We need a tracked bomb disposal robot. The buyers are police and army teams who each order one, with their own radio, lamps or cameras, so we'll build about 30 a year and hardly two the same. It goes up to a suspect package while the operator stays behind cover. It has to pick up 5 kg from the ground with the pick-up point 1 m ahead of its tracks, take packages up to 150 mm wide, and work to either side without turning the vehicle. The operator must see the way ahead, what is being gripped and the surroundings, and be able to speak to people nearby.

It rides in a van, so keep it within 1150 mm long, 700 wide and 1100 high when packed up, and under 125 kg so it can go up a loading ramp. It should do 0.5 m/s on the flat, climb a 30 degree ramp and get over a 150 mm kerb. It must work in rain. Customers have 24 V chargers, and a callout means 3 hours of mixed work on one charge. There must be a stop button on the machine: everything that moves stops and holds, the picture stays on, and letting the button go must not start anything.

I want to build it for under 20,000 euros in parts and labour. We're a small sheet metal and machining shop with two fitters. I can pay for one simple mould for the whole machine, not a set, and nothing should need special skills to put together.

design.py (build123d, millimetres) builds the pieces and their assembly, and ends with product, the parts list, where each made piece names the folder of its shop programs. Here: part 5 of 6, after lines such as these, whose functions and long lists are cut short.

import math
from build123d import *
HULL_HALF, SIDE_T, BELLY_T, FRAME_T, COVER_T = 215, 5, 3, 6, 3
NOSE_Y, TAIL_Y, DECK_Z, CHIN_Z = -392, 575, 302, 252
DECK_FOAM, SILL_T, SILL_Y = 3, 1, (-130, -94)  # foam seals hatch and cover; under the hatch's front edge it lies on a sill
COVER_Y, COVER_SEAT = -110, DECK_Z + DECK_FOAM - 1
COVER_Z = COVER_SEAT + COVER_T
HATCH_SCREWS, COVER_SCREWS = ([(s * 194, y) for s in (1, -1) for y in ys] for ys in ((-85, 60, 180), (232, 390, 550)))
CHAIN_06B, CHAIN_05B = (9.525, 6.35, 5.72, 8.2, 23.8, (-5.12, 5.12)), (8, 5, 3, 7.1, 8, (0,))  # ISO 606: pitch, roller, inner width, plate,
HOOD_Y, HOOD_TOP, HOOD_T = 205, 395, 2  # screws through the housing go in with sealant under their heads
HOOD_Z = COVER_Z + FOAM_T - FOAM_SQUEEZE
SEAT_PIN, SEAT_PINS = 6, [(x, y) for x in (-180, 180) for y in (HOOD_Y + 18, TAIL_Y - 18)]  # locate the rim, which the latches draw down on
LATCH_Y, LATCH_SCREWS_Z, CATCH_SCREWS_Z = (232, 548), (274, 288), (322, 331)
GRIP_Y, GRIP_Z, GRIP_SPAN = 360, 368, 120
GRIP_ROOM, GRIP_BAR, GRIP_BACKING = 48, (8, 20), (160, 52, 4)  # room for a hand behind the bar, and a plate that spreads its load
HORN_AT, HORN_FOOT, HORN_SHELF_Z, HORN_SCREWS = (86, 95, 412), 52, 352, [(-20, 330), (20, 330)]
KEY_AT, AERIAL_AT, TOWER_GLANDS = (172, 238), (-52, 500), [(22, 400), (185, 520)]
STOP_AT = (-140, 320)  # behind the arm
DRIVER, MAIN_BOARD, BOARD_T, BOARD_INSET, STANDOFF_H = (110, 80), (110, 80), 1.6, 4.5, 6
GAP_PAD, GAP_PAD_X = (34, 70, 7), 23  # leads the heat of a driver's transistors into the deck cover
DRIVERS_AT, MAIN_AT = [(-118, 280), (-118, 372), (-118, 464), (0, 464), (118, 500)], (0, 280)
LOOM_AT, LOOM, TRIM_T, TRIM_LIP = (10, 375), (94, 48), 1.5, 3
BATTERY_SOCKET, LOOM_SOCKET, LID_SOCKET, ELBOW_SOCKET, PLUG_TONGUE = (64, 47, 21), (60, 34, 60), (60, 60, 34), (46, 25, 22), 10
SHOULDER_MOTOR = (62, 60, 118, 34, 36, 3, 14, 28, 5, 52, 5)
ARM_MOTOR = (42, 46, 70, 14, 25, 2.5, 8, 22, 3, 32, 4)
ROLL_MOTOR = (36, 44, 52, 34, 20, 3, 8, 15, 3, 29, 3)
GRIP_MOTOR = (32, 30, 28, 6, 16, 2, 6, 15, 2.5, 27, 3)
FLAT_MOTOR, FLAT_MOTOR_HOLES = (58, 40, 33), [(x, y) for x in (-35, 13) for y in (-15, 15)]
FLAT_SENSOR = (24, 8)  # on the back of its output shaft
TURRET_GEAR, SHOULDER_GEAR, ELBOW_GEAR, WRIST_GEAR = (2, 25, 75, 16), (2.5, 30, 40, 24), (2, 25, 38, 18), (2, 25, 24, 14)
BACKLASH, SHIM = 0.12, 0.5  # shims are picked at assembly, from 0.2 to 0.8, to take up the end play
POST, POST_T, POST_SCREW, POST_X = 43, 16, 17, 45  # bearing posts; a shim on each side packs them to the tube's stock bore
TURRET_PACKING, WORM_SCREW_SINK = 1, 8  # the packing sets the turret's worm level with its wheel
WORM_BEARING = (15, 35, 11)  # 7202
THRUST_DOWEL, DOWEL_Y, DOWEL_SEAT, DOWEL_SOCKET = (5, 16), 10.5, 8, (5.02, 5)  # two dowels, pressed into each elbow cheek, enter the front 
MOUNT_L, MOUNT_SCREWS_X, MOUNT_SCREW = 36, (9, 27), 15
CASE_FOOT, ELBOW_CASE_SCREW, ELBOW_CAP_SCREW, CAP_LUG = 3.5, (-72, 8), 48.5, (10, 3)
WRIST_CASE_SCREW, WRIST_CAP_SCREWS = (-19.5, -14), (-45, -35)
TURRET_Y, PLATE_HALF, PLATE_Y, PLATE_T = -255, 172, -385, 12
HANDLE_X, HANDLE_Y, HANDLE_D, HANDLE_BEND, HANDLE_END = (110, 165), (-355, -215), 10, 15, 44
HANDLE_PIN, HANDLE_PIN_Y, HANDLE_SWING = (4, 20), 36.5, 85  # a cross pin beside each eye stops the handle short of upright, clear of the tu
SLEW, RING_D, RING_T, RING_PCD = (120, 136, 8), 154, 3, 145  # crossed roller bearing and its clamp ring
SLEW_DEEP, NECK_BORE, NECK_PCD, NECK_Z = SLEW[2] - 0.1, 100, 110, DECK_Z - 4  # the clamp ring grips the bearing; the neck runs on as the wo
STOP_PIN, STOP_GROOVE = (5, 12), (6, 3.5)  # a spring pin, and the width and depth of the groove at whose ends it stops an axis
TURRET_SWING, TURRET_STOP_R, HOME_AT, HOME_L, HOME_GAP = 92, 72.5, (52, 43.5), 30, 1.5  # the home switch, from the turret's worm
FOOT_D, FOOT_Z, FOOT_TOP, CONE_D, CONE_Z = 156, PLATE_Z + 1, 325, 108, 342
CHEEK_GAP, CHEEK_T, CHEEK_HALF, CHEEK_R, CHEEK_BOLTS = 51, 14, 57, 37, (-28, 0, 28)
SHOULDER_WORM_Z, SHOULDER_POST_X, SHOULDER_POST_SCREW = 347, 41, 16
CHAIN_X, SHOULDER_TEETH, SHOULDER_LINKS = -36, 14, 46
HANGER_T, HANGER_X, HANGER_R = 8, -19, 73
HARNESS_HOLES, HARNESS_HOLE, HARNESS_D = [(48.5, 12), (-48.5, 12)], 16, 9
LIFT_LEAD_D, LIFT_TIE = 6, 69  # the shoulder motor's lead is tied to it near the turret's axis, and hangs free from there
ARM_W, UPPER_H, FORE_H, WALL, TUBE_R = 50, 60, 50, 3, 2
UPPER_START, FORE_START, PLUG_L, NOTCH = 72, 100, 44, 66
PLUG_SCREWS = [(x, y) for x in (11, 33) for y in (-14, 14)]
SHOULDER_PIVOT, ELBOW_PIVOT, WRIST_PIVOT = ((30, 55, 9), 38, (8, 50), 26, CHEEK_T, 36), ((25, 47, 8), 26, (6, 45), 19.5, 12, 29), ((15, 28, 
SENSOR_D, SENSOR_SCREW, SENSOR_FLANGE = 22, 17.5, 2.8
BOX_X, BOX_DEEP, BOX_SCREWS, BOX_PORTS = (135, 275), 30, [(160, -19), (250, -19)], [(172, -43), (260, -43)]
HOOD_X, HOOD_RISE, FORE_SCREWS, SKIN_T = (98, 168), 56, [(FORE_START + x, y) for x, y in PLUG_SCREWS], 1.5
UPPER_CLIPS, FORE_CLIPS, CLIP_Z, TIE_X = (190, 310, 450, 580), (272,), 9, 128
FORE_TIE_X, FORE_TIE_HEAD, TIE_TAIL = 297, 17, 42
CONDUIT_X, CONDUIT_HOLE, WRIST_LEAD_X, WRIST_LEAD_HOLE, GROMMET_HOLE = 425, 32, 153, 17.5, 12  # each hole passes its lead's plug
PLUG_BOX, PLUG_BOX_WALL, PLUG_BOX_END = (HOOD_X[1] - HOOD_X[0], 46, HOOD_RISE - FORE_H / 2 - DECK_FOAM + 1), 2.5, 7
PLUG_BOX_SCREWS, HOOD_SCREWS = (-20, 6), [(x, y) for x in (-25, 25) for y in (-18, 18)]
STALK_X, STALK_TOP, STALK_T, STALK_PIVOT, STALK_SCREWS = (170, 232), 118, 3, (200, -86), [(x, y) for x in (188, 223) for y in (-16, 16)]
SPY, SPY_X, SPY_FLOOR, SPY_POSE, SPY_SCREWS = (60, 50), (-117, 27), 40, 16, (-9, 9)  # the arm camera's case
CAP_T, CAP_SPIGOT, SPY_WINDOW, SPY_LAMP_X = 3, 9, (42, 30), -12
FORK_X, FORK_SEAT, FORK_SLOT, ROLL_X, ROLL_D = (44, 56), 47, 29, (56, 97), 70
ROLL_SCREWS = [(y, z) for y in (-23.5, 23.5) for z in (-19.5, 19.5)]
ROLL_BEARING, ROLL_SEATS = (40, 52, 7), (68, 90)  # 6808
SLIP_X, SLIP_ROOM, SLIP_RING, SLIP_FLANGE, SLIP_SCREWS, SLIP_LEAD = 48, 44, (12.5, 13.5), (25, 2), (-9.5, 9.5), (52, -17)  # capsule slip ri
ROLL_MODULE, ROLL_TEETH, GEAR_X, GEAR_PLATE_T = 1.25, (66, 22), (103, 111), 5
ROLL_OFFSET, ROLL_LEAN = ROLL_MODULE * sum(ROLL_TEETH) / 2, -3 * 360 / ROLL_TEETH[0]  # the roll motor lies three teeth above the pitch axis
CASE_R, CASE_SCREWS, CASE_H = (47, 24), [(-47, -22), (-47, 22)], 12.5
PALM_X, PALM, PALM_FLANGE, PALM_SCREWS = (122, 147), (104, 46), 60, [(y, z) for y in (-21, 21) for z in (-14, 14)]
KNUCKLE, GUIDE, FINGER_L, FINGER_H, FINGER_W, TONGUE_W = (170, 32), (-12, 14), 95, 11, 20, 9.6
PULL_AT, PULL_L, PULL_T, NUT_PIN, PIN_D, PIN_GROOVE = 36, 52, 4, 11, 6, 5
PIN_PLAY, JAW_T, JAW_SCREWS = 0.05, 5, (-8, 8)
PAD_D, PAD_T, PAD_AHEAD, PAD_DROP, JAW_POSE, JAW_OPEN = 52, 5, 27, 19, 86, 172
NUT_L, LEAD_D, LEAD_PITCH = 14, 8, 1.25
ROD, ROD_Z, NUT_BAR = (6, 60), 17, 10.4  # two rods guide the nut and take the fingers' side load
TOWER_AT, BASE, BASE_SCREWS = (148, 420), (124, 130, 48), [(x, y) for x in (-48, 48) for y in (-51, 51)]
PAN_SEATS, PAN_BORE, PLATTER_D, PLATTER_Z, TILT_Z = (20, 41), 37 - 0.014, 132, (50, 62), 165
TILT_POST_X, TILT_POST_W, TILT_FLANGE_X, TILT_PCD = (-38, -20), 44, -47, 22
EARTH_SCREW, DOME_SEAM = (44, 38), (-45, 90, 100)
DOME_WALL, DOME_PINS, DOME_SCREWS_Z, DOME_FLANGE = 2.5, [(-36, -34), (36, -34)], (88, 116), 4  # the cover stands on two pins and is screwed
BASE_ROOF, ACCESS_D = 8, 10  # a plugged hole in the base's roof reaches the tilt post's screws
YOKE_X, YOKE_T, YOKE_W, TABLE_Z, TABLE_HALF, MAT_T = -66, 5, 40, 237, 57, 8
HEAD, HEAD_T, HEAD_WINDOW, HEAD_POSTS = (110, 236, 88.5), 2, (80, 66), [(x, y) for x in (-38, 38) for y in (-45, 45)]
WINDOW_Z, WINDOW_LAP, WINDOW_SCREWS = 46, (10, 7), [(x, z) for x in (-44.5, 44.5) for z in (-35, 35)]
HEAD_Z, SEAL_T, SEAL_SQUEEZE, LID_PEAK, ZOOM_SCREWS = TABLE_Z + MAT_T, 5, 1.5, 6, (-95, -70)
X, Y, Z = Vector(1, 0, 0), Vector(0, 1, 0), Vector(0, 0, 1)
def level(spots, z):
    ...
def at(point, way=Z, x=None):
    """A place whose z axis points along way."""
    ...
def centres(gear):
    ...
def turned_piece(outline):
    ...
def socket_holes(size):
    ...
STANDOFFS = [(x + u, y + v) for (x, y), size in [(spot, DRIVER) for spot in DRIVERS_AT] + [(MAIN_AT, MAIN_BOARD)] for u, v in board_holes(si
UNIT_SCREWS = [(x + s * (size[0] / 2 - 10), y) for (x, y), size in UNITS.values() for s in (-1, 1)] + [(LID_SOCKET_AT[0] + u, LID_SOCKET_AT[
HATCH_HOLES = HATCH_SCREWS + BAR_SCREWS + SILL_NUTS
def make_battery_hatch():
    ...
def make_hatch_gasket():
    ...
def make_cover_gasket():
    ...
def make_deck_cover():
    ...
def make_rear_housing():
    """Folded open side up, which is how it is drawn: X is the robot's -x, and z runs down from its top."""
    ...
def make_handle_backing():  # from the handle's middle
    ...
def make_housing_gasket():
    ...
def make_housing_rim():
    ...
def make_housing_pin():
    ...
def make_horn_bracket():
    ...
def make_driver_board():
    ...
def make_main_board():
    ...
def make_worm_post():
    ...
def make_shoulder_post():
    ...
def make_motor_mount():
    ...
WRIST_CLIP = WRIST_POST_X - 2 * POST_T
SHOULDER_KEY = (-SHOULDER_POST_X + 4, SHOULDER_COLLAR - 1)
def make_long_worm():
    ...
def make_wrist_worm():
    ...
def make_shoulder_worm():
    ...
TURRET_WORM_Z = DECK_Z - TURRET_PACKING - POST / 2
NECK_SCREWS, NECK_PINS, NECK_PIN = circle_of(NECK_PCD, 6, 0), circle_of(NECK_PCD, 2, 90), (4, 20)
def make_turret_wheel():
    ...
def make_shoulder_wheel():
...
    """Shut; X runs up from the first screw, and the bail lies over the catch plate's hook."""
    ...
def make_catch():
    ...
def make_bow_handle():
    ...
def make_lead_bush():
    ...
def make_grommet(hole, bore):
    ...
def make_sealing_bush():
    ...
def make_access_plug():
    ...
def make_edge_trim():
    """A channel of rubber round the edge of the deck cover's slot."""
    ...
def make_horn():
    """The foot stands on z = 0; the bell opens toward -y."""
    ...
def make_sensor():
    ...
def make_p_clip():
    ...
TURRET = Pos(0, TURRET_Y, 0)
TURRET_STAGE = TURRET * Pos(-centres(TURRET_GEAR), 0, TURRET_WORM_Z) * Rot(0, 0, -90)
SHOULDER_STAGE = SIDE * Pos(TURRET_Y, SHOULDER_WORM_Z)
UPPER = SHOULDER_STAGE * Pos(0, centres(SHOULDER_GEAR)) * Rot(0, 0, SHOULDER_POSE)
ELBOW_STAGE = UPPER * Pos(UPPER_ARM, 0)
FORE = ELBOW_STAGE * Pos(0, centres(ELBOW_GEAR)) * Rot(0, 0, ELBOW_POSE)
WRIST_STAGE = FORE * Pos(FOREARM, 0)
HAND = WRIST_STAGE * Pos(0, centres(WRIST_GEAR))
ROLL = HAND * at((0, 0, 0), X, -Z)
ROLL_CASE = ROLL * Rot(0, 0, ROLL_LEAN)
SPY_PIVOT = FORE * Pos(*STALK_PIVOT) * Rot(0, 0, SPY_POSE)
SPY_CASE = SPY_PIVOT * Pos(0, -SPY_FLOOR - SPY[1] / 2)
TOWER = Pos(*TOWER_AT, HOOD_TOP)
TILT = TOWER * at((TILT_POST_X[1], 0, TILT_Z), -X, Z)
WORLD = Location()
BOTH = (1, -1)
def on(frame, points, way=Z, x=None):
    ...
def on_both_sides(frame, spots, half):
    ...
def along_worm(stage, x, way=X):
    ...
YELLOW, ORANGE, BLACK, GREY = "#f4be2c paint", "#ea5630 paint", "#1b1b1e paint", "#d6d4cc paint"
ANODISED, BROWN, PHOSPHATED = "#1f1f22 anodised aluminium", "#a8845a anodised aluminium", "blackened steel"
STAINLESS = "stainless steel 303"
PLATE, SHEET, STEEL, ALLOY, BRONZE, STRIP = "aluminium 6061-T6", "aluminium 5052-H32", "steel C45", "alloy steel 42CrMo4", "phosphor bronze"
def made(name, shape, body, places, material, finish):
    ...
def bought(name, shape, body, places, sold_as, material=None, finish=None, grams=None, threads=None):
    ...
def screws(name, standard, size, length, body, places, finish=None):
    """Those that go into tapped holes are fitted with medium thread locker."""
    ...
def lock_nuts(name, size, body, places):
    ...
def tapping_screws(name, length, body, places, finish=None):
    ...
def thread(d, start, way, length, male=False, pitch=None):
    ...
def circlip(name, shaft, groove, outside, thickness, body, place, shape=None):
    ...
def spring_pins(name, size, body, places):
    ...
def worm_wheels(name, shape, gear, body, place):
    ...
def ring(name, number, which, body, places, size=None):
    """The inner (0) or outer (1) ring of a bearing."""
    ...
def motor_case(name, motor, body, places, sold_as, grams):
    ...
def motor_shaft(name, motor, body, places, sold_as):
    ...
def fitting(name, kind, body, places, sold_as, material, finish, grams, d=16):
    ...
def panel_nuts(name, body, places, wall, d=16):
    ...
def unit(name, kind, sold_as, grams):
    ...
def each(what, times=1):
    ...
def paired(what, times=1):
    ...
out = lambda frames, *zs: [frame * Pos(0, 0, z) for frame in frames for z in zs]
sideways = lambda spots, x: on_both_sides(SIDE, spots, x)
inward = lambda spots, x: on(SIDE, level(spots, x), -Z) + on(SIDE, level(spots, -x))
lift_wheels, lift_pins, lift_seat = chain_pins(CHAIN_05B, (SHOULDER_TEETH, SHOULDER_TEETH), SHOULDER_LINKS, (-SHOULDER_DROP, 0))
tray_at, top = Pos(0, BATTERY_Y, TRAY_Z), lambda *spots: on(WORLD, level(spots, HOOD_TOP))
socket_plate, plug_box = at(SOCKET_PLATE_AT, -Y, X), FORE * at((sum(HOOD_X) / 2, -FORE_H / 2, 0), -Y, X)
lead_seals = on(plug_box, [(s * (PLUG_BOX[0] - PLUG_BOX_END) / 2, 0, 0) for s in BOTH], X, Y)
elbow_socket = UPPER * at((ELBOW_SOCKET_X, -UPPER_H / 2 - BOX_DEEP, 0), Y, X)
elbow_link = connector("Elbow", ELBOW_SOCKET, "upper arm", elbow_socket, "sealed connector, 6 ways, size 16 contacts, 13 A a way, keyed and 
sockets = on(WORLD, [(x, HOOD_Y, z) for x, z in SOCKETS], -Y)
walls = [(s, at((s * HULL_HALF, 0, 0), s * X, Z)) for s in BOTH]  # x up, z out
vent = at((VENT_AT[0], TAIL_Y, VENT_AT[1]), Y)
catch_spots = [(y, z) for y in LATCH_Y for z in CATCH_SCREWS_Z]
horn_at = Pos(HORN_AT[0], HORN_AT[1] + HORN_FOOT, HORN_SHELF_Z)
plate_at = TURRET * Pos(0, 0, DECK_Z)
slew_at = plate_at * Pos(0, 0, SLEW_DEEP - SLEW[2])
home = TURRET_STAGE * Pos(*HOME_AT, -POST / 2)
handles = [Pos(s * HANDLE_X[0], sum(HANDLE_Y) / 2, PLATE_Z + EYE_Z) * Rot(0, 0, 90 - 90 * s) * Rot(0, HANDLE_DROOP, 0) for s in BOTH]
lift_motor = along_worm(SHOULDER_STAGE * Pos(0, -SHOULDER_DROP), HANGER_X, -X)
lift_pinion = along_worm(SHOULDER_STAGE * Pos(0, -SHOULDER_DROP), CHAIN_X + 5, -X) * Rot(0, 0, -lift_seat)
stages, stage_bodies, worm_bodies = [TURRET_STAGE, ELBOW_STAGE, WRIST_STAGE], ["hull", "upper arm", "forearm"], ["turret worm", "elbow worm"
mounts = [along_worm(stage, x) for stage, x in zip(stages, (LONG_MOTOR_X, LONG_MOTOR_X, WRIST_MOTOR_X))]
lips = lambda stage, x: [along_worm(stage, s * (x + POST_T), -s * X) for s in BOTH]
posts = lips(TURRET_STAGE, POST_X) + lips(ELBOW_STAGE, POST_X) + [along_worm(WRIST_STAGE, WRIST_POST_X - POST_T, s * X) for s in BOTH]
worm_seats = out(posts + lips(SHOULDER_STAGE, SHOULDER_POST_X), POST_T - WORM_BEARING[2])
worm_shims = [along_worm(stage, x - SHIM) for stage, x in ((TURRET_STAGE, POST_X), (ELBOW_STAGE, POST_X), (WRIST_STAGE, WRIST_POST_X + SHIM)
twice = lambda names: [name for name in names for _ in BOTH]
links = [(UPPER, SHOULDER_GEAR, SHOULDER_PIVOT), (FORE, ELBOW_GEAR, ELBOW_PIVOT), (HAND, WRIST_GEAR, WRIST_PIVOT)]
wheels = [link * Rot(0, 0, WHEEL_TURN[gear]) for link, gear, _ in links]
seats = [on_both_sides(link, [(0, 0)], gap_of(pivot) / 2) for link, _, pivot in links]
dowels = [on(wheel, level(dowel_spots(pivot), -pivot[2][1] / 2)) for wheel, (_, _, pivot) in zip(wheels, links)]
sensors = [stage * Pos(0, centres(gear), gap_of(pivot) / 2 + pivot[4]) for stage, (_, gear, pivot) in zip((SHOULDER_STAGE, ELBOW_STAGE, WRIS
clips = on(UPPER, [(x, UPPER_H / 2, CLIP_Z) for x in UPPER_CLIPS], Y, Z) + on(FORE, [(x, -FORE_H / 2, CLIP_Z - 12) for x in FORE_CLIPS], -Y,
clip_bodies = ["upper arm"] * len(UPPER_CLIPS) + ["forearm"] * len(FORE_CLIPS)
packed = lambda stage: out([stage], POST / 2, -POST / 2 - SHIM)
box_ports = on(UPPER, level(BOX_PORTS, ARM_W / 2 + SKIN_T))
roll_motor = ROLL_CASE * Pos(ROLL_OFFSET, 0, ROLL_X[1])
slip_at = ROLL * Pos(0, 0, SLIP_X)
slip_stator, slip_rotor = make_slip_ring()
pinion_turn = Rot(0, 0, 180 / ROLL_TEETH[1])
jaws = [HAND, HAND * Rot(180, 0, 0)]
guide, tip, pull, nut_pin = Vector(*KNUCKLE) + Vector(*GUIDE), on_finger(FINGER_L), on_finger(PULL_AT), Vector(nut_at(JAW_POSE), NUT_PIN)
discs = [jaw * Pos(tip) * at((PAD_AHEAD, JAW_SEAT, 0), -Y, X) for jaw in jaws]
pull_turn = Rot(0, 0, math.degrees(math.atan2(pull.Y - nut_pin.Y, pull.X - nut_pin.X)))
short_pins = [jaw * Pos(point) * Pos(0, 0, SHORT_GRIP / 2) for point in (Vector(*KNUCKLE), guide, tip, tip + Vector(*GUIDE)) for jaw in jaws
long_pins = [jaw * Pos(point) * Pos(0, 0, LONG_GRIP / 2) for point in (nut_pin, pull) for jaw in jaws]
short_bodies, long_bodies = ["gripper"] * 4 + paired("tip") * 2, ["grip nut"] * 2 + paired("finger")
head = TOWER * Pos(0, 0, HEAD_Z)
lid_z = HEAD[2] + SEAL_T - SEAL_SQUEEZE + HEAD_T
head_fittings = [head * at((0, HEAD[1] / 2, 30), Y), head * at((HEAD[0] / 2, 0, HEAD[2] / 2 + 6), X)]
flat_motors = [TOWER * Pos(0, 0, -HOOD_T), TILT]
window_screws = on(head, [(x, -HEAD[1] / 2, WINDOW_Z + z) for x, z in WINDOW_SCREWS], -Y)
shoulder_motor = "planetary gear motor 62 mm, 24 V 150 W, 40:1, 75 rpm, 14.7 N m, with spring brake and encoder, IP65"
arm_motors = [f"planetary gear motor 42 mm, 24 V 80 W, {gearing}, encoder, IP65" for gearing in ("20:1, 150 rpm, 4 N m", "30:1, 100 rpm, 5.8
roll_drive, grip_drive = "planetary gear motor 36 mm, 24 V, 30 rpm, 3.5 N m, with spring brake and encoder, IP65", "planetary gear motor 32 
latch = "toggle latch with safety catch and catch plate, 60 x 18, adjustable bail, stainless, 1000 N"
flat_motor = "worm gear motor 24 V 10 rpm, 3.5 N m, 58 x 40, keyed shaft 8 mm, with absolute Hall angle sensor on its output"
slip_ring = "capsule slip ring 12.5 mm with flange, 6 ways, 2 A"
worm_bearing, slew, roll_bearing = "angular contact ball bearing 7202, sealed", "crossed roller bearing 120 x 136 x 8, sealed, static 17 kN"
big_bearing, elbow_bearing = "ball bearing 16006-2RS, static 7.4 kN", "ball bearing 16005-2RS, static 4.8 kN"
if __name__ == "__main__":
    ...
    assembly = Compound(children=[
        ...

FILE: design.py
        *spring_pins("Handle pin", HANDLE_PIN, each("handle", 2), [handle * pin * Pos(0, 0, -HANDLE_D / 2) for handle in handles for pin in HANDLE_PINS]),  # Handle pin
        *ring("Slew bearing inner", slew, 0, "turret", slew_at, SLEW),  # Slew bearing inner
        *ring("Slew bearing outer", slew, 1, "hull", slew_at, SLEW),  # Slew bearing outer
        *made("Bearing ring", make_bearing_ring(), "hull", slew_at * Pos(0, 0, -RING_T), "mild steel S235", "zinc steel"),  # Bearing ring
        *screws("Ring screw", "ISO4762", 4, 8, "hull", on(slew_at, level(RING_SCREWS, -RING_T), -Z)),  # Ring screw
        *made("Turret foot", make_turret_foot(), "turret", TURRET * Pos(0, 0, FOOT_Z), PLATE, YELLOW),  # Turret foot
        *bought("Sealing bush", make_sealing_bush(), "turret", on(TURRET, level(HARNESS_HOLES, CONE_Z)), "slit cable bush, 9 bore, 16 hole", "rubber EPDM", "black rubber"),  # Sealing bush
        *worm_wheels("Turret wheel", make_turret_wheel(), TURRET_GEAR, "turret", TURRET * Pos(0, 0, TURRET_WORM_Z)),  # Turret wheel
        *spring_pins("Neck pin", NECK_PIN, "turret", on(TURRET, level(NECK_PINS, NECK_Z - NECK_PIN[1] / 2), Z, Y)),  # Neck pin
        *screws("Neck screw", "ISO4762", 5, 40, "turret", on(TURRET, level([p for p in NECK_SCREWS if p not in HANGER_SCREWS], HANGER_Z), -Z)),  # Neck screw
        *made("Motor hanger", make_motor_hanger(), "turret", TURRET * Pos(0, 0, HANGER_Z), "mild steel S235", "zinc steel"),  # Motor hanger
        *screws("Hanger screw", "ISO4762", 5, 45, "turret", on(TURRET, level(HANGER_SCREWS, HANGER_Z - HANGER_T), -Z)),  # Hanger screw
        *made("Worm post", make_worm_post(), twice(stage_bodies), posts, PLATE, "aluminium"),  # Worm post
        *made("Motor mount", make_motor_mount(), stage_bodies, mounts, PLATE, "aluminium"),  # Motor mount
        *screws("Mount screw", "ISO4762", 4, 35, twice(twice(stage_bodies)), [p for frame in mounts for p in on(frame, level(motor_holes(ARM_MOTOR), MOUNT_L - 6))]),  # Mount screw
        *ring("Worm bearing inner", worm_bearing, 0, twice(worm_bodies + ["shoulder worm"]), worm_seats, WORM_BEARING),  # Worm bearing inner
        *ring("Worm bearing outer", worm_bearing, 1, twice(stage_bodies + ["turret"]), worm_seats, WORM_BEARING),  # Worm bearing outer
        *bought("Worm shim", make_ring(15, 21, SHIM), worm_bodies + ["shoulder worm"], worm_shims, "shim ring 15 x 21 x 0.5, steel, DIN 988", "steel", "steel", 0.7),  # Worm shim
        *made("Long worm", make_long_worm(), worm_bodies[:2], [along_worm(stage, 0) for stage in stages[:2]], ALLOY, PHOSPHATED),  # Long worm
        *motor_case("Turret motor", ARM_MOTOR, "hull", mounts[0], arm_motors[0], 760),  # Turret motor
        *motor_shaft("Turret motor shaft", ARM_MOTOR, "turret worm", mounts[0], arm_motors[0]),  # Turret motor shaft
        *screws("Worm screw", "ISO4762", 4, 12, "hull", on(TURRET_STAGE, level(LONG_SCREWS, POST / 2 + TURRET_PACKING + PLATE_T - WORM_SCREW_SINK))),  # Worm screw
        *made("Turret packing", make_turret_packing(), "hull", TURRET_STAGE * Pos(0, 0, POST / 2), SHEET, "aluminium"),  # Turret packing
        *spring_pins("Fence pin", FENCE_PIN, "hull", on(plate_at, level(FENCE, FENCE_DEEP), -Z, X)),  # Fence pin
        *made("Worm strap", make_worm_strap(), "hull", TURRET_STAGE * Pos(0, 0, -POST / 2 - 3), SHEET, "aluminium"),  # Worm strap
        *screws("Worm strap screw", "ISO7380", 4, 10, "hull", on(TURRET_STAGE, level(LONG_SCREWS, -POST / 2 - 3), -Z)),  # Worm strap screw
        *bought("Home switch", make_home_switch(), "hull", home * Pos(0, 0, (POST - TURRET_GEAR[3]) / 2 - HANGER_T - HOME_GAP), "inductive proximity switch M8 x 1, 24 V, 2.5 mm, IP67", "stainless steel", "stainless steel", 12, [thread(8, (0, 0, 0), -Z, HOME_L, True, 1)]),  # Home switch
        *bought("Home nut", make_nut(8, 13, 4), "hull", [home, home * at((0, 0, -3), -Z)], "ISO4035 M8x1"),  # Home nut

        *motor_case("Shoulder motor", SHOULDER_MOTOR, "turret", lift_motor, shoulder_motor, 2600),  # Shoulder motor
        *motor_shaft("Shoulder motor shaft", SHOULDER_MOTOR, "shoulder motor", lift_motor * Rot(0, 0, -lift_seat), shoulder_motor),  # Shoulder motor shaft
        *screws("Shoulder motor screw", "ISO7380", 5, 16, "turret", on(lift_motor, level(motor_holes(SHOULDER_MOTOR), HANGER_T))),  # Shoulder motor screw
        *bought("Lead tie", make_lead_tie(), "turret", lift_motor * Pos(0, 0, -LIFT_TIE), "black cable tie, nylon, 4.8 wide, drawn tight and cut off", "PA6", "black plastic", 2),  # Lead tie
        *bought("Lift sprocket", make_sprocket(CHAIN_05B, SHOULDER_TEETH, 14, 5, 26, 17, 5, 12.5), "shoulder motor", lift_pinion, "sprocket 05B-1, 14 teeth, bore 14 with keyway", "steel C45", "steel", 55, [thread(5, (0, 13, 12.5), -Y, 6)]),  # Lift sprocket
        *screws("Lift set screw", "ISO4026", 5, 6, "shoulder motor", lift_pinion * at((0, 13, 12.5), Y)),  # Lift set screw
        *bought("Worm sprocket", make_sprocket(CHAIN_05B, SHOULDER_TEETH, 15, 5, 26, 17, 5), "shoulder worm", along_worm(SHOULDER_STAGE, -SHOULDER_POST_X), "sprocket 05B-1, 14 teeth, bore 15 with keyway", "steel C45", "steel", 52),  # Worm sprocket
        *bought("Worm key", make_key(5, 5, 12), "shoulder worm", along_worm(SHOULDER_STAGE, SHOULDER_KEY[0]) * Pos(4.5, 0, 0), "parallel key DIN 6885 A 5 x 5 x 12", "steel C45", "steel", 2),  # Worm key
        *bought("Lift chain", make_chain(CHAIN_05B, lift_wheels, lift_pins), "turret", along_worm(SHOULDER_STAGE, CHAIN_X), "roller chain 05B-1, simplex, 46 pitches", "steel", "grey steel", 70),  # Lift chain
        *made("Chain case", make_chain_case(), "turret", SHOULDER_STAGE, "PA12", "dark grey plastic"),  # Chain case
        *made("Shoulder worm", make_shoulder_worm(), "shoulder worm", along_worm(SHOULDER_STAGE, 0), ALLOY, PHOSPHATED),  # Shoulder worm
        *made("Shoulder post", make_shoulder_post(), "turret", lips(SHOULDER_STAGE, SHOULDER_POST_X), PLATE, YELLOW),  # Shoulder post
        *made("Near shoulder cheek", make_near_shoulder_cheek(), "turret", SHOULDER_STAGE * Pos(0, 0, CHEEK_GAP / 2), PLATE, YELLOW),  # Near shoulder cheek
        *made("Far shoulder cheek", make_far_shoulder_cheek(), "turret", SHOULDER_STAGE * Pos(0, 0, -CHEEK_GAP / 2), PLATE, YELLOW),  # Far shoulder cheek
        *screws("Shoulder cheek screw", "ISO10642", 5, 25, "turret", on_both_sides(SHOULDER_STAGE, SHOULDER_SCREWS, CHEEK_GAP / 2 + CHEEK_T), YELLOW),  # Shoulder cheek screw
        *screws("Foot bolt", "ISO4762", 6, 25, "turret", on(TURRET, level(FOOT_BOLTS, FOOT_Z), -Z)),  # Foot bolt
        *ring("Shoulder bearing inner", big_bearing, 0, "upper arm", seats[0], SHOULDER_PIVOT[0]),  # Shoulder bearing inner
        *ring("Shoulder bearing outer", big_bearing, 1, "turret", seats[0], SHOULDER_PIVOT[0]),  # Shoulder bearing outer
        *made("Shoulder shim", make_shoulder_shim(), "upper arm", seats[0][1] * Pos(0, 0, -SHIM), STRIP, "steel"),  # Shoulder shim
        *worm_wheels("Shoulder wheel", make_shoulder_wheel(), SHOULDER_GEAR, "upper arm", wheels[0]),  # Shoulder wheel
        *made("Shoulder shaft", make_shoulder_shaft(), "upper arm", UPPER, STAINLESS, "stainless steel"),  # Shoulder shaft
        *spring_pins("Shoulder dowel", SHOULDER_PIVOT[2], "upper arm", dowels[0]),  # Shoulder dowel
        *made("Shoulder fork", make_shoulder_fork(), "upper arm", UPPER, PLATE, YELLOW),  # Shoulder fork
        *bought("Sensor magnet", make_dowel(6, 3), ["upper arm", "forearm", "wrist"], [link * Pos(0, 0, magnet_top(pivot) - 3) for link, _, pivot in links], "disc magnet 6 x 3, NdFeB, magnetised across", "steel", "nickel", 0.6),  # Sensor magnet
        *bought("Angle sensor", make_sensor(), ["turret", "upper arm", "forearm"], sensors, "touchless Hall angle sensor 5 V, 12 bit, sealed", "pa6", "dark grey plastic", 12),  # Angle sensor
        *screws("Sensor screw", "ISO7380", 3, 6, twice(["turret", "upper arm", "forearm"]), [frame * Pos(s * SENSOR_SCREW, 0, SENSOR_FLANGE) for frame in sensors for s in BOTH]),  # Sensor screw

        *made("Upper arm tube", make_upper_arm_tube(), "upper arm", UPPER, PLATE, YELLOW),  # Upper arm tube
        *screws("Upper arm screw", "ISO7380", 5, 12, "upper arm", on_both_sides(UPPER * Pos(UPPER_START, 0), PLUG_SCREWS, ARM_W / 2), YELLOW),  # Upper arm screw
        *made("Junction cover", make_junction_cover(), "upper arm", UPPER, SHEET, YELLOW),  # Junction cover
        *screws("Junction screw", "ISO7380", 3, 6, "upper arm", on_both_sides(UPPER, BOX_SCREWS, ARM_W / 2 + SKIN_T)),  # Junction screw
        *bought(*elbow_link[0]),  # Elbow socket
        *bought(*elbow_link[1]),  # Elbow plug
        *screws("Elbow socket screw", "ISO7380", 4, 8, "upper arm", on(elbow_socket, level(socket_holes(ELBOW_SOCKET), -SKIN_T), -Z)),  # Elbow socket screw
        *fitting("Blanking plug", "plug", "upper arm", box_ports[0], "blanking plug M16 x 1.5", "PA6", "black plastic", 3),  # Blanking plug
        *fitting("Metal plug", "plug", "upper arm", box_ports[1], "blanking plug M16 x 1.5, brass", "brass", "nickel", 14),  # Metal plug
        *panel_nuts("Plug nut", "upper arm", box_ports, SKIN_T),  # Plug nut
        *bought("Arm tie", make_arm_tie(), "upper arm", UPPER * Pos(TIE_X, 0), "white cable tie, nylon, 4.8 wide, drawn tight and cut off", "PA6", "#e8e6e0 plastic", 2),  # Arm tie
        *bought("Conduit grommet", make_grommet(CONDUIT_HOLE, 7), "upper arm", UPPER * at((CONDUIT_X, -UPPER_H / 2, 0), -Y), "slit cable grommet, 7 bore, 32 hole, 3 wall", "rubber EPDM", "black rubber"),  # Conduit grommet
        *bought("Grommet", make_grommet(GROMMET_HOLE, 5), "arm camera", SPY_CASE * at((SPY_X[0] - CAP_T, 0, 0), -X), "slit cable grommet, 5 bore, 12 hole, 3 wall", "rubber EPDM", "black rubber"),  # Grommet
        *bought("Harness clip", make_p_clip(), clip_bodies, clips, "nylon P-clip 10 mm, M4", "PA6", "black plastic", 1),  # Harness clip
        *bought("Clip washer", make_ring(3.2, 7, 0.5), clip_bodies, out(clips, 2.5), "ISO7089 M3"),  # Clip washer
        *screws("Clip screw", "ISO7380", 3, 6, clip_bodies, out(clips, 3)),  # Clip screw
        *made("Near elbow cheek", make_near_elbow_cheek(), "upper arm", ELBOW_STAGE * Pos(0, 0, ARM_W / 2), PLATE, YELLOW),  # Near elbow cheek
        *made("Far elbow cheek", make_far_elbow_cheek(), "upper arm", ELBOW_STAGE * Pos(0, 0, -ARM_W / 2), PLATE, YELLOW),  # Far elbow cheek
        *bought("Thrust dowel", make_dowel(*THRUST_DOWEL), "upper arm", on_both_sides(ELBOW_STAGE, THRUST_DOWELS, ARM_W / 2 + DOWEL_SEAT - THRUST_DOWEL[1]), "hardened dowel pin {} m6 x {}, steel, ISO 8734".format(*THRUST_DOWEL), "hardened steel, 60 HRC", "ground steel", 2.5),  # Thrust dowel
        *screws("Elbow cheek screw", "ISO10642", 4, 22, "upper arm", on_both_sides(ELBOW_STAGE, LONG_SCREWS, ARM_W / 2 + ELBOW_PIVOT[4])),  # Elbow cheek screw
        *made("Elbow packing", make_elbow_packing(), "upper arm", packed(ELBOW_STAGE), SHEET, "aluminium"),  # Elbow packing
        *made("Elbow gear case", make_elbow_gear_case(), "upper arm", ELBOW_STAGE, "PA12", "black plastic"),  # Elbow gear case
        *screws("Elbow case screw", "ISO7380", 3, 8, "upper arm", ELBOW_STAGE * at((ELBOW_CASE_SCREW[0], UPPER_H / 2 + CASE_FOOT, ELBOW_CASE_SCREW[1]), Y), "blackened steel"),  # Elbow case screw
        *made("Elbow gear cap", make_elbow_gear_cap(), "upper arm", ELBOW_STAGE, "PA12", "black plastic"),  # Elbow gear cap
        *tapping_screws("Elbow cap screw", 9.5, "upper arm", on(ELBOW_STAGE, [(s * ELBOW_CAP_SCREW, centres(ELBOW_GEAR) + CAP_LUG[1], 0) for s in BOTH], Y)),  # Elbow cap screw
        *motor_case("Elbow motor", ARM_MOTOR, "upper arm", mounts[1], arm_motors[1], 760),  # Elbow motor
        *motor_shaft("Elbow motor shaft", ARM_MOTOR, "elbow worm", mounts[1], arm_motors[1]),  # Elbow motor shaft
        *ring("Elbow bearing inner", elbow_bearing, 0, "forearm", seats[1], ELBOW_PIVOT[0]),  # Elbow bearing inner
        *ring("Elbow bearing outer", elbow_bearing, 1, "upper arm", seats[1], ELBOW_PIVOT[0]),  # Elbow bearing outer
        *made("Elbow shim", make_elbow_shim(), "forearm", seats[1][1] * Pos(0, 0, -SHIM), STRIP, "steel"),  # Elbow shim
        *worm_wheels("Elbow wheel", make_elbow_wheel(), ELBOW_GEAR, "forearm", wheels[1]),  # Elbow wheel
        *made("Elbow shaft", make_elbow_shaft(), "forearm", FORE, STAINLESS, "stainless steel"),  # Elbow shaft
        *spring_pins("Elbow dowel", ELBOW_PIVOT[2], "forearm", dowels[1]),  # Elbow dowel
        *made("Elbow fork", make_elbow_fork(), "forearm", FORE, PLATE, ANODISED),  # Elbow fork

        *made("Forearm tube", make_forearm_tube(), "forearm", FORE, PLATE, YELLOW),  # Forearm tube
        *made("Forearm hood", make_forearm_hood(), "forearm", FORE, "PA12", "black plastic"),  # Forearm hood
        *made("Plug box", make_plug_box(), "forearm", plug_box, "PA12", "black plastic"),  # Plug box
        *screws("Plug box screw", "ISO7380", 3, 6, "forearm", on(plug_box, [(x, 0, CASE_FOOT) for x in PLUG_BOX_SCREWS])),  # Plug box screw
        *made("Front lead seal", make_front_lead_seal(), "forearm", lead_seals[0], "rubber EPDM", "black rubber"),  # Front lead seal
        *made("Rear lead seal", make_rear_lead_seal(), "forearm", lead_seals[1], "rubber EPDM", "black rubber"),  # Rear lead seal
        *made("Hood gasket", make_hood_gasket(), "forearm", plug_box * Pos(0, 0, HOOD_RISE - FORE_H / 2 - DECK_FOAM), "foam", "black rubber"),  # Hood gasket

        *tapping_screws("Hood screw", 9.5, "forearm", on(plug_box, level(HOOD_SCREWS, HOOD_RISE - FORE_H / 2 + PLUG_BOX_WALL)), "blackened steel"),  # Hood screw
        *screws("Forearm screw", "ISO7380", 5, 12, "forearm", on_both_sides(FORE, FORE_SCREWS, ARM_W / 2), "blackened steel"),  # Forearm screw
        *bought("Forearm tie", make_forearm_tie(), "forearm", FORE * Pos(FORE_TIE_X, 0), "brown cable tie, nylon, 4.8 wide", "PA6", "#7a5a3a plastic", 2),  # Forearm tie
        *made("Wrist worm", make_wrist_worm(), "wrist worm", along_worm(WRIST_STAGE, 0), ALLOY, PHOSPHATED),  # Wrist worm
        *circlip("Worm circlip", 15, 14.3, 19.5, 1, "wrist worm", along_worm(WRIST_STAGE, WRIST_CLIP - 1)),  # Worm circlip
        *motor_case("Wrist motor", ARM_MOTOR, "forearm", mounts[2], arm_motors[2], 760),  # Wrist motor
        *motor_shaft("Wrist motor shaft", ARM_MOTOR, "wrist worm", mounts[2], arm_motors[2]),  # Wrist motor shaft
        *made("Near wrist cheek", make_near_wrist_cheek(), "forearm", WRIST_STAGE * Pos(0, 0, ARM_W / 2), PLATE, BROWN),  # Near wrist cheek
        *made("Far wrist cheek", make_far_wrist_cheek(), "forearm", WRIST_STAGE * Pos(0, 0, -ARM_W / 2), PLATE, BROWN),  # Far wrist cheek
        *screws("Wrist cheek screw", "ISO10642", 4, 20, "forearm", on_both_sides(WRIST_STAGE, WRIST_SCREWS, ARM_W / 2 + WRIST_PIVOT[4])),  # Wrist cheek screw
        *made("Wrist packing", make_wrist_packing(), "forearm", packed(WRIST_STAGE), SHEET, "aluminium"),  # Wrist packing
        *made("Wrist gear case", make_wrist_gear_case(), "forearm", WRIST_STAGE, "PA12", "black plastic"),  # Wrist gear case
        *tapping_screws("Wrist case screw", 16, "forearm", on_both_sides(WRIST_STAGE, [WRIST_CASE_SCREW], ARM_W / 2 + WRIST_PIVOT[4])),  # Wrist case screw
        *made("Wrist gear cap", make_wrist_gear_cap(), "forearm", WRIST_STAGE, "PA12", "black plastic"),  # Wrist gear cap
        *screws("Wrist cap screw", "ISO7380", 3, 6, "forearm", on(WRIST_STAGE, [(x, FORE_H / 2 + CASE_FOOT, 0) for x in WRIST_CAP_SCREWS], Y)),  # Wrist cap screw
        *ring("Wrist bearing inner", "6902", 0, "wrist", seats[2]),  # Wrist bearing inner
        *ring("Wrist bearing outer", "6902", 1, "forearm", seats[2]),  # Wrist bearing outer
        *made("Wrist shim", make_wrist_shim(), "wrist", seats[2][1] * Pos(0, 0, -SHIM), STRIP, "steel"),  # Wrist shim
        *worm_wheels("Wrist wheel", make_wrist_wheel(), WRIST_GEAR, "wrist", wheels[2]),  # Wrist wheel
        *made("Wrist shaft", make_wrist_shaft(), "wrist", HAND, STAINLESS, "stainless steel"),  # Wrist shaft
        *spring_pins("Wrist dowel", WRIST_PIVOT[2], "wrist", dowels[2]),  # Wrist dowel
        *made("Wrist fork", make_wrist_fork(), "wrist", HAND, PLATE, BROWN),  # Wrist fork

        *made("Camera stalk", make_camera_stalk(), "forearm", FORE, SHEET, YELLOW),  # Camera stalk
        *screws("Stalk screw", "ISO7380", 3, 6, "forearm", on_both_sides(FORE, STALK_SCREWS, ARM_W / 2 + STALK_T), YELLOW),  # Stalk screw
        *screws("Clamp bolt", "ISO4017", 8, 70, "forearm", FORE * at((*STALK_PIVOT, -ARM_W / 2 - STALK_T), -Z)),  # Clamp bolt
        *bought("Wing nut", make_wing_nut(), "forearm", FORE * Pos(*STALK_PIVOT, ARM_W / 2 + STALK_T) * Rot(0, 0, 30), "DIN315 M8"),  # Wing nut
        *made("Camera foot", make_camera_foot(), "arm camera", SPY_PIVOT, SHEET, YELLOW),  # Camera foot
        *made("Camera spacer", make_camera_spacer(), "arm camera", SPY_PIVOT * Pos(0, 0, STALK_T - ARM_W / 2), PLATE, "aluminium"),  # Camera spacer
        *made("Camera case", make_camera_case(), "arm camera", SPY_CASE, PLATE, YELLOW),  # Camera case
        *bought("Arm camera", make_camera((34, 34, 32), [(0, y) for y in SPY_SCREWS], 22, 20), "arm camera", SPY_CASE * at((0, SPY[1] / 2 - WALL, 0), -Y, Z), "colour camera module 12 V 1.5 W", "aluminium", BLACK, 70, [thread(4, (0, y, 0), Z, 8) for y in SPY_SCREWS]),  # Arm camera
        *screws("Camera screw", "ISO4762", 4, 12, "arm camera", on(SPY_PIVOT, [(x, STALK_T - SPY_FLOOR, 0) for x in SPY_SCREWS], Y)),  # Camera screw
        *made("Camera bezel", make_camera_bezel(), "arm camera", SPY_CASE * at((SPY_X[1], 0, 0), -X, Z), PLATE, YELLOW),  # Camera bezel
        *made("Camera back", make_camera_back(), "arm camera", SPY_CASE * at((SPY_X[0], 0, 0), X, Z), PLATE, YELLOW),  # Camera back
        *screws("Cap screw", "ISO7380", 3, 8, "arm camera", on_both_sides(SPY_CASE, [(x, 0) for x in CAP_SCREWS], SPY[0] / 2), YELLOW),  # Cap screw
        *made("Arm window", make_arm_window(), "arm camera", SPY_CASE * at((SPY_X[1] + 1, 0, 0), -X, Z), "acrylic", "#241d1c plastic"),  # Arm window

        *made("Roll housing", make_roll_housing(), "wrist", ROLL, PLATE, ANODISED),  # Roll housing
        *made("Roll shield", make_roll_shield(), "wrist", ROLL * Pos(0, 0, ROLL_X[0]), SHEET, ANODISED),  # Roll shield
        *screws("Roll screw", "ISO4762", 4, 55, "wrist", on(ROLL, across(ROLL_SCREWS, FORK_SEAT), -Z)),  # Roll screw
        *ring("Roll bearing inner", roll_bearing, 0, "gripper", out([ROLL], *ROLL_SEATS), ROLL_BEARING),  # Roll bearing inner
        *ring("Roll bearing outer", roll_bearing, 1, "wrist", out([ROLL], *ROLL_SEATS), ROLL_BEARING),  # Roll bearing outer
        *made("Roll spacer", make_roll_spacer(), "gripper", ROLL * Pos(0, 0, CLIP_X), STRIP, "steel"),  # Roll spacer
        *circlip("Roll circlip", 40, 37.5, 49.5, 1.75, "gripper", ROLL * Pos(0, 0, CLIP_X - 1.75), make_lugged_circlip(37.5, 1.75, 6, 4.4)),  # Roll circlip
        *bought("Slip ring rotor", slip_rotor, "gripper", slip_at, slip_ring, "pa6", "black plastic", 2),  # Slip ring rotor
        *bought("Slip ring stator", slip_stator, "wrist", slip_at, slip_ring, "pa6", "black plastic", 5),  # Slip ring stator
        *screws("Slip ring screw", "ISO7380", 3, 6, "wrist", on(slip_at, [(0, y, SLIP_FLANGE[1]) for y in SLIP_SCREWS])),  # Slip ring screw
        *bought("Lead bush", make_lead_bush(), "wrist", [HAND * at((SLIP_X, SLIP_LEAD[1], 0), X), HAND * at((SLIP_LEAD[0], -29, 0), -Y)], "slit cable bush, 3.5 bore, 5 hole", "rubber EPDM", "black rubber"),  # Lead bush
        *made("Gear plate", make_gear_plate(), "wrist", ROLL_CASE * Pos(0, 0, ROLL_X[1]), PLATE, ANODISED),  # Gear plate
        *made("Gear cover", make_gear_cover(), "wrist", ROLL_CASE * Pos(0, 0, ROLL_X[1] + GEAR_PLATE_T), PLATE, ANODISED),  # Gear cover
        *screws("Gear cover screw", "ISO7380", 3, 16, "wrist", on(ROLL_CASE, case_screws(ROLL_X[1] + GEAR_PLATE_T + CASE_H))),  # Gear cover screw
        *motor_case("Roll motor", ROLL_MOTOR, "wrist", roll_motor * Rot(0, 0, 45), roll_drive, 500),  # Roll motor
        *motor_shaft("Roll motor shaft", ROLL_MOTOR, "roll pinion", roll_motor * pinion_turn, roll_drive),  # Roll motor shaft
        *screws("Roll motor screw", "ISO10642", 3, 10, "wrist", on(roll_motor * Rot(0, 0, 45), level(motor_holes(ROLL_MOTOR), GEAR_PLATE_T))),  # Roll motor screw
        *made("Roll pinion", make_roll_pinion(), "roll pinion", ROLL_CASE * Pos(ROLL_OFFSET, 0, 0) * pinion_turn, ALLOY, "steel"),  # Roll pinion
        *made("Roll gear", make_roll_gear(), "gripper", ROLL, "aluminium 7075-T6", "grey anodised aluminium"),  # Roll gear
        *made("Roll spindle", make_roll_spindle(), "gripper", ROLL, "aluminium 7075-T6", "aluminium"),  # Roll spindle
        *motor_case("Grip motor", GRIP_MOTOR, "gripper", ROLL * Pos(0, 0, GRIP_FACE), grip_drive, 230),  # Grip motor
        *motor_shaft("Grip motor shaft", GRIP_MOTOR, "lead screw", ROLL * Pos(0, 0, GRIP_FACE), grip_drive),  # Grip motor shaft
        *screws("Grip motor screw", "ISO10642", 3, 8, "gripper", on(ROLL, level(GRIP_MOTOR_SCREWS, PALM_X[0]))),  # Grip motor screw
        *made("Lead screw", make_lead_screw(), "lead screw", ROLL, ALLOY, PHOSPHATED),  # Lead screw
        *bought("Thrust shaft washer", make_ring(10, 23.5, 6), "lead screw", ROLL * Pos(0, 0, THRUST_X), "thrust ball bearing 51100", "bearing steel", "ground steel", 12),  # Thrust shaft washer
        *bought("Thrust housing washer", make_ring(11, 24, 3), "gripper", ROLL * Pos(0, 0, THRUST_X + 6), "thrust ball bearing 51100", "bearing steel", "ground steel", 8),  # Thrust housing washer
        *made("Palm", make_palm(), "gripper", HAND, PLATE, "#c9a25a anodised aluminium"),  # Palm
        *screws("Palm screw", "ISO4762", 4, 35, "gripper", on(ROLL, across(PALM_SCREWS, PALM_X[1] - 8))),  # Palm screw
        *bought("Guide rod", make_dowel(*ROD), "gripper", on(HAND, [(PALM_X[0], 0, s * ROD_Z) for s in BOTH], X), "ISO2338 {}x{}".format(*ROD)),  # Guide rod
        *made("Grip nut", make_grip_nut(), "grip nut", HAND * Pos(nut_pin.X, 0), BRONZE, "bronze"),  # Grip nut
        *bought("Stop nut", make_nut(8, 13, 4), "lead screw", ROLL * Pos(0, 0, nut_at(JAW_OPEN) + NUT_L / 2), "ISO4035 M8"),  # Stop nut
        *made("Finger link", make_finger_link(), paired("finger") + paired("guide"), [jaw * Pos(point) * Rot(0, 0, finger_angle(JAW_POSE)) for point in (Vector(*KNUCKLE), guide) for jaw in jaws], "aluminium 7075-T6", "#dcae48 anodised aluminium"),  # Finger link
        *made("Pull link", make_pull_link(), paired("pull", 2), [jaw * Pos(nut_pin) * pull_turn * Pos(0, 0, z) for jaw in jaws for z in (FINGER_W / 2 + 0.15, -FINGER_W / 2 - 0.15 - PULL_T)], ALLOY, "zinc steel"),  # Pull link
        *made("Finger tip", make_finger_tip(), paired("tip"), [jaw * Pos(tip) for jaw in jaws], PLATE, "aluminium"),  # Finger tip
        *made("Jaw disc", make_jaw_disc(), paired("tip"), discs, SHEET, "aluminium"),  # Jaw disc
        *screws("Jaw screw", "ISO10642", 4, 12, paired("tip", 2), [frame * Pos(x, 0, JAW_T) for frame in discs for x in JAW_SCREWS]),  # Jaw screw
        *made("Finger pad", make_finger_pad(), paired("tip"), out(discs, JAW_T), "rubber NR", "#7a4a3a rubber"),  # Finger pad
        *made("Short pin", make_short_pin(), short_bodies, short_pins, ALLOY, "nickel"),  # Short pin
        *made("Long pin", make_long_pin(), long_bodies, long_pins, ALLOY, "nickel"),  # Long pin
        *bought("Pin clip", make_clip(PIN_GROOVE, 11, 0.7, 4.2), short_bodies + long_bodies, out(short_pins, -SHORT_GRIP - 0.72) + out(long_pins, -LONG_GRIP - 0.72), f"DIN6799 {PIN_GROOVE}"),  # Pin clip

        *made("Battery hatch", make_battery_hatch(), "hull", Pos(0, 0, COVER_SEAT), SHEET, YELLOW),  # Battery hatch
        *made("Hatch gasket", make_hatch_gasket(), "hull", Pos(0, 0, COVER_SEAT - DECK_FOAM), "foam", "black rubber"),  # Hatch gasket
        *screws("Hatch screw", "ISO7380", 5, 10, "hull", on(WORLD, level(HATCH_HOLES, COVER_Z)), YELLOW),  # Hatch screw
        *made("Deck cover", make_deck_cover(), "hull", Pos(0, 0, COVER_SEAT), SHEET, YELLOW),  # Deck cover
        *made("Cover gasket", make_cover_gasket(), "hull", Pos(0, 0, COVER_SEAT - DECK_FOAM), "foam", "black rubber"),  # Cover gasket
        *screws("Cover screw", "ISO7380", 5, 10, "hull", on(WORLD, level(COVER_SCREWS, COVER_Z)), YELLOW),  # Cover screw
        *bought("Edge trim", make_edge_trim(), "hull", Pos(*LOOM_AT, COVER_SEAT), "grommet strip for 3 mm sheet", "rubber EPDM", "black rubber"),  # Edge trim
        *bought("Gap pad", make_gap_pad(), "hull", [Pos(x + GAP_PAD_X, y, COVER_Z) for x, y in DRIVERS_AT], "thermal gap pad 34 x 70 x 7, 3 W/mK, insulating, self-adhesive", "silicone", "grey rubber", 45),  # Gap pad
        *bought("Standoff", make_pillar(3, 5.5, STANDOFF_H, 5), "hull", on(WORLD, level(STANDOFFS, COVER_Z)), "hexagon standoff M3 x 6, male and female", "brass", "nickel", 1.5, [thread(3, (0, 0, 0), -Z, 5, True), thread(3, (0, 0, STANDOFF_H), -Z, 5)]),  # Standoff
        *made("Driver board", make_driver_board(), "hull", [Pos(x, y, COVER_Z + STANDOFF_H) for x, y in DRIVERS_AT], "FR4", "green plastic"),  # Driver board
        *made("Main board", make_main_board(), "hull", Pos(*MAIN_AT, COVER_Z + STANDOFF_H), "FR4", "green plastic"),  # Main board
        *screws("Board screw", "ISO4762", 3, 6, "hull", on(WORLD, level(STANDOFFS, COVER_Z + STANDOFF_H + BOARD_T))),  # Board screw
        *unit("Contactor", "contactor", "DC contactor 24 V coil, 100 A", 430),  # Contactor
        *unit("Fuse block", "fuse", "blade fuse box with minus bar, 32 V 125 A, with fuses of 40, 40, 20, 15, 15 and 10 A", 170),  # Fuse block
        *unit("Branch fuses", "branches", "mini blade fuse holder, 32 V, 4 separate ways, with fuses of 2 A", 40),  # Branch fuses
        *unit("Radio", "radio", "data and video radio 12 V 6 W, with 10 W speaker output", 280),  # Radio
        *unit("Converter", "converter", "DC-DC converter 24 V to 12 V, 100 W", 220),  # Converter
        *unit("Terminal strip", "terminals", "barrier terminal strip, 10 ways, 32 V 20 A", 60),  # Terminal strip
        *screws("Unit screw", "ISO7380", 4, 10, "hull", on(WORLD, level(UNIT_SCREWS, COVER_SEAT), -Z)),  # Unit screw
        *made("Housing gasket", make_housing_gasket(), "hull", Pos(0, 0, COVER_Z), "foam", "black rubber"),  # Housing gasket
        *made("Rear housing", make_rear_housing(), "hull", Pos(0, (HOOD_Y + TAIL_Y) / 2, HOOD_TOP) * Rot(0, 180, 0), SHEET, YELLOW),  # Rear housing
        *made("Housing rim", make_housing_rim(), "hull", Pos(0, 0, HOOD_Z), SHEET, YELLOW),  # Housing rim
        *made("Housing pin", make_housing_pin(), "hull", on(WORLD, level(SEAT_PINS, COVER_Z)), STAINLESS, "stainless steel"),  # Housing pin
        *bought("Catch nut", make_clinch_nut(3), "hull", inward(catch_spots, HULL_HALF - HOOD_T), "CLINCH M3"),  # Catch nut
        *bought("Latch", make_latch(), "hull", [wall * Pos(LATCH_SCREWS_Z[0], -s * y) for s, wall in walls for y in LATCH_Y], latch, "stainless steel", "stainless steel", 16),  # Latch
        *bought("Catch", make_catch(), "hull", [wall * Pos(CATCH_SCREWS_Z[0], -s * y) for s, wall in walls for y in LATCH_Y], latch, "stainless steel", "stainless steel", 5),  # Catch
        *screws("Latch screw", "ISO7380", 3, 8, "hull", sideways([(y, z) for y in LATCH_Y for z in LATCH_SCREWS_Z], HULL_HALF + 2)),  # Latch screw
        *screws("Catch screw", "ISO7380", 3, 6, "hull", sideways(catch_spots, HULL_HALF + 2)),  # Catch screw
        *bought("Side handle", make_bow_handle(), "hull", [at((s * HULL_HALF, GRIP_Y, GRIP_Z), s * X, Y) for s in BOTH], "bow handle 120, 56 high, M6, 1000 N", "aluminium", "aluminium", 95, [thread(6, (s * GRIP_SPAN / 2, 0, 0), Z, 12) for s in BOTH]),  # Side handle
        *made("Handle backing", make_handle_backing(), "hull", [at((s * (HULL_HALF - HOOD_T), GRIP_Y, GRIP_Z), -s * X, -s * Y) for s in BOTH], SHEET, "aluminium"),  # Handle backing
        *screws("Handle screw", "ISO4762", 6, 16, "hull", inward([(GRIP_Y + s * GRIP_SPAN / 2, GRIP_Z) for s in BOTH], HULL_HALF - HOOD_T - GRIP_BACKING[2])),  # Handle screw
        *fitting("Socket", "socket", "hull", sockets, "circular connector M12, 8 pins, panel socket", "brass", "#7a5a3a plastic", 22),  # Socket
        *fitting("Aerial base", "aerial base", "hull", top(AERIAL_AT), "whip aerial 433 MHz, M16 base", "brass", "brass", 50),  # Aerial base
        *bought("Aerial", turned_piece([(0, 62), (6.5, 62), (6, 100), (5, 168, 2), (0, 168)]), "hull", top(AERIAL_AT), "whip aerial 433 MHz, M16 base", "rubber", "black rubber", 25),  # Aerial
        *fitting("Gland", "gland", ["hull", "hull", "tower head"], top(*TOWER_GLANDS) + head_fittings[:1], "cable gland M16 x 1.5", "PA6", "black plastic", 8),  # Gland
        *panel_nuts("Panel nut", "hull", sockets + top(AERIAL_AT, *TOWER_GLANDS) + [vent], HOOD_T),  # Panel nut
        *fitting("Key switch", "key switch", "hull", top(KEY_AT), "panel key switch 22 mm, off, on and a sprung reset position, 24 V 10 A, 2 NO", "pa6", "#3a2c28 plastic", 58, 22),  # Key switch
        *fitting("Stop button", "stop button", "hull", top(STOP_AT), "emergency stop button 22 mm, 30 mm head, 24 V 6 A, 2 NC", "pa6", "red plastic", 55, 22),  # Stop button
        *panel_nuts("Switch nut", "hull", top(KEY_AT, STOP_AT), HOOD_T, 22),  # Switch nut
        *made("Horn bracket", make_horn_bracket(), "hull", Pos(HORN_AT[0], HOOD_Y, HORN_SHELF_Z), SHEET, BLACK),  # Horn bracket
        *screws("Bracket screw", "ISO7380", 5, 12, "hull", on(WORLD, [(HORN_AT[0] + x, HOOD_Y - 3, z) for x, z in HORN_SCREWS], -Y)),  # Bracket screw
        *lock_nuts("Bracket nut", 5, "hull", on(WORLD, [(HORN_AT[0] + x, HOOD_Y + HOOD_T, z) for x, z in HORN_SCREWS], Y)),  # Bracket nut
        *bought("Horn", make_horn(), "hull", horn_at, "horn loudspeaker 120 x 106, 8 ohm 10 W", "ABS", "#1b1b1e plastic", 520, [thread(8, (0, 0, 0), Z, 12)]),  # Horn
        *bought("Horn cap", turned_piece([(0, 0), (20, 0), (20, 2), (14, 4), (0, 5)]), "hull", horn_at * at((0, 6 - HORN_FOOT, HORN_AT[2] - HORN_SHELF_Z), -Y), "horn loudspeaker 120 x 106, 8 ohm 10 W", "aluminium", "aluminium", 8),  # Horn cap
        *screws("Horn screw", "ISO7380", 8, 12, "hull", horn_at * at((0, 0, -3), -Z)),  # Horn screw

        *bought("Tower motor", make_flat_motor(), ["hull", "tower"], flat_motors, flat_motor, "zinc alloy", "zinc alloy", 390, [thread(4, (x, y, 0), -Z, 7) for x, y in FLAT_MOTOR_HOLES]),  # Tower motor
        *bought("Tower motor shaft", make_motor_shaft(8, 15, 3, 4), ["tower", "tower head"], flat_motors, flat_motor, "steel", "steel", 11),  # Tower motor shaft
        *bought("Tower sensor", make_dowel(*FLAT_SENSOR), ["hull", "tower"], out(flat_motors, -FLAT_MOTOR[2] - FLAT_SENSOR[1]), flat_motor, "pa6", "dark grey plastic", 8),  # Tower sensor
        *screws("Pan motor screw", "ISO7380", 4, 8, "hull", on(TOWER, level(FLAT_MOTOR_HOLES, 0))),  # Pan motor screw
        *made("Tower base", make_tower_base(), "hull", TOWER, PLATE, ANODISED),  # Tower base
        *screws("Base screw", "ISO4762", 5, 12, "hull", on(TOWER, level(BASE_SCREWS, -HOOD_T), -Z)),  # Base screw
        *screws("Earth screw", "ISO4762", 4, 8, "hull", TOWER * at((EARTH_SCREW[0], -BASE[1] / 2, EARTH_SCREW[1]), -Y)),  # Earth screw
        *ring("Pan bearing inner", "6805", 0, "tower", out([TOWER], *PAN_SEATS)),  # Pan bearing inner
        *ring("Pan bearing outer", "6805", 1, "hull", out([TOWER], *PAN_SEATS)),  # Pan bearing outer
        *circlip("Pan circlip", 25, 23.9, 28.8, 1.2, "tower", TOWER * Pos(0, 0, PAN_SEATS[0] - 1.2)),  # Pan circlip
        *made("Pan platter", make_pan_platter(), "tower", TOWER, PLATE, GREY),  # Pan platter
        *made("Tilt post", make_tilt_post(), "tower", TILT, PLATE, "aluminium"),  # Tilt post
        *screws("Tilt post screw", "ISO4762", 5, 16, "tower", on(TOWER, level(TILT_POST_SCREWS, PLATTER_Z[0] + 6), -Z)),  # Tilt post screw
        *screws("Tilt motor screw", "ISO4762", 4, 16, "tower", on(TILT, level(FLAT_MOTOR_HOLES, 11))),  # Tilt motor screw
        *ring("Tilt bearing inner", "6802", 0, "tower head", out([TILT], 4, 13)),  # Tilt bearing inner
        *ring("Tilt bearing outer", "6802", 1, "tower", out([TILT], 4, 13)),  # Tilt bearing outer
        *made("Tilt shaft", make_tilt_shaft(), "tower head", TILT, STEEL, "blackened steel"),  # Tilt shaft
        *circlip("Tilt circlip", 15, 14.3, 17.9, 1, "tower head", TILT * Pos(0, 0, 3)),  # Tilt circlip
        *made("Tower cover", make_tower_cover(), "tower", TOWER, "PA12", "#d6d4cc plastic"),  # Tower cover
        *screws("Dome screw", "ISO4762", 4, 12, "tower", on(TOWER, [(sum(TILT_POST_X) / 2, TILT_POST_W / 2 + DOME_FLANGE, z) for z in DOME_SCREWS_Z], Y)),  # Dome screw
        *spring_pins("Dome pin", STOP_PIN, "tower", on(TOWER, level(DOME_PINS, PLATTER_Z[1] - STOP_PIN[1] / 2))),  # Dome pin
        *bought("Access plug", make_access_plug(), "hull", TOWER * at((*TILT_POST_SCREWS[0], BASE[2] - BASE_ROOF), -Z), "rubber bung for a 10 mm hole", "rubber EPDM", "black rubber"),  # Access plug
        *made("Tilt hub", make_tilt_hub(), "tower head", TILT * Pos(0, 0, TILT_END), PLATE, "aluminium"),  # Tilt hub
        *made("Tilt yoke", make_tilt_yoke(), "tower head", TOWER * Pos(0, 0, TILT_Z), SHEET, GREY),  # Tilt yoke
        *screws("Yoke screw", "ISO7380", 4, 25, "tower head", on(TILT, level(TILT_SCREWS, TILT_POST_X[1] - YOKE_X))),  # Yoke screw
        *made("Head mat", make_head_mat(), "tower head", TOWER * Pos(0, 0, TABLE_Z), "acetal (POM)", "black plastic"),  # Head mat
        *made("Head case", make_head_case(), "tower head", head, SHEET, YELLOW),  # Head case
        *made("Head window", make_head_window(), "tower head", head * at((0, HEAD_T - HEAD[1] / 2, WINDOW_Z), Y, X), "acrylic", "#3a2622 plastic"),  # Head window
        *screws("Window screw", "ISO7380", 3, 8, "tower head", window_screws),  # Window screw
        *bought("Window nut", make_nut(3, 5.5, 2.4), "tower head", [place * at((0, 0, -HEAD_T - 3), -Z) for place in window_screws], "ISO4032 M3"),  # Window nut
        *bought("Zoom camera", make_camera((50, 80, 68), [(0, y + 66) for y in ZOOM_SCREWS], 40, 44), "tower head", head * Pos(0, -66, HEAD_T), "zoom camera block 12 V 4 W, with microphone", "aluminium", BLACK, 280, [thread(4, (0, y + 66, 0), Z, 8) for y in ZOOM_SCREWS]),  # Zoom camera
        *screws("Zoom screw", "ISO7380", 4, 8, "tower head", on(head, [(0, y, 0) for y in ZOOM_SCREWS], -Z)),  # Zoom screw
        *bought("Lid pillar", make_pillar(4, 7, lid_z - 2 * HEAD_T, 0), "tower head", on(head, level(HEAD_POSTS, HEAD_T)), "hexagon standoff M4 x 90", "aluminium", "aluminium", 10, [thread(4, (0, 0, 0), Z, 12), thread(4, (0, 0, lid_z - 2 * HEAD_T), -Z, 12)]),  # Lid pillar
        *screws("Table screw", "ISO7380", 4, 20, "tower head", on(TOWER, level(HEAD_POSTS, TABLE_Z - YOKE_T), -Z)),  # Table screw
        *fitting("Vent plug", "plug", ["tower head", "hull"], [head_fittings[1], vent], "pressure vent plug M16 x 1.5", "PA6", "#7a5a3a plastic", 4),  # Vent plug
        *panel_nuts("Head nut", "tower head", head_fittings, HEAD_T),  # Head nut
        *made("Head gasket", make_head_gasket(), "tower head", head * Pos(0, 0, HEAD[2] - SEAL_SQUEEZE), "foam", "black rubber"),  # Head gasket
        *made("Head lid", make_head_lid(), "tower head", head * Pos(0, 0, lid_z - HEAD_T), SHEET, YELLOW),  # Head lid
        *screws("Lid screw", "ISO7380", 4, 10, "tower head", on(head, level(HEAD_POSTS, lid_z))),  # Lid screw
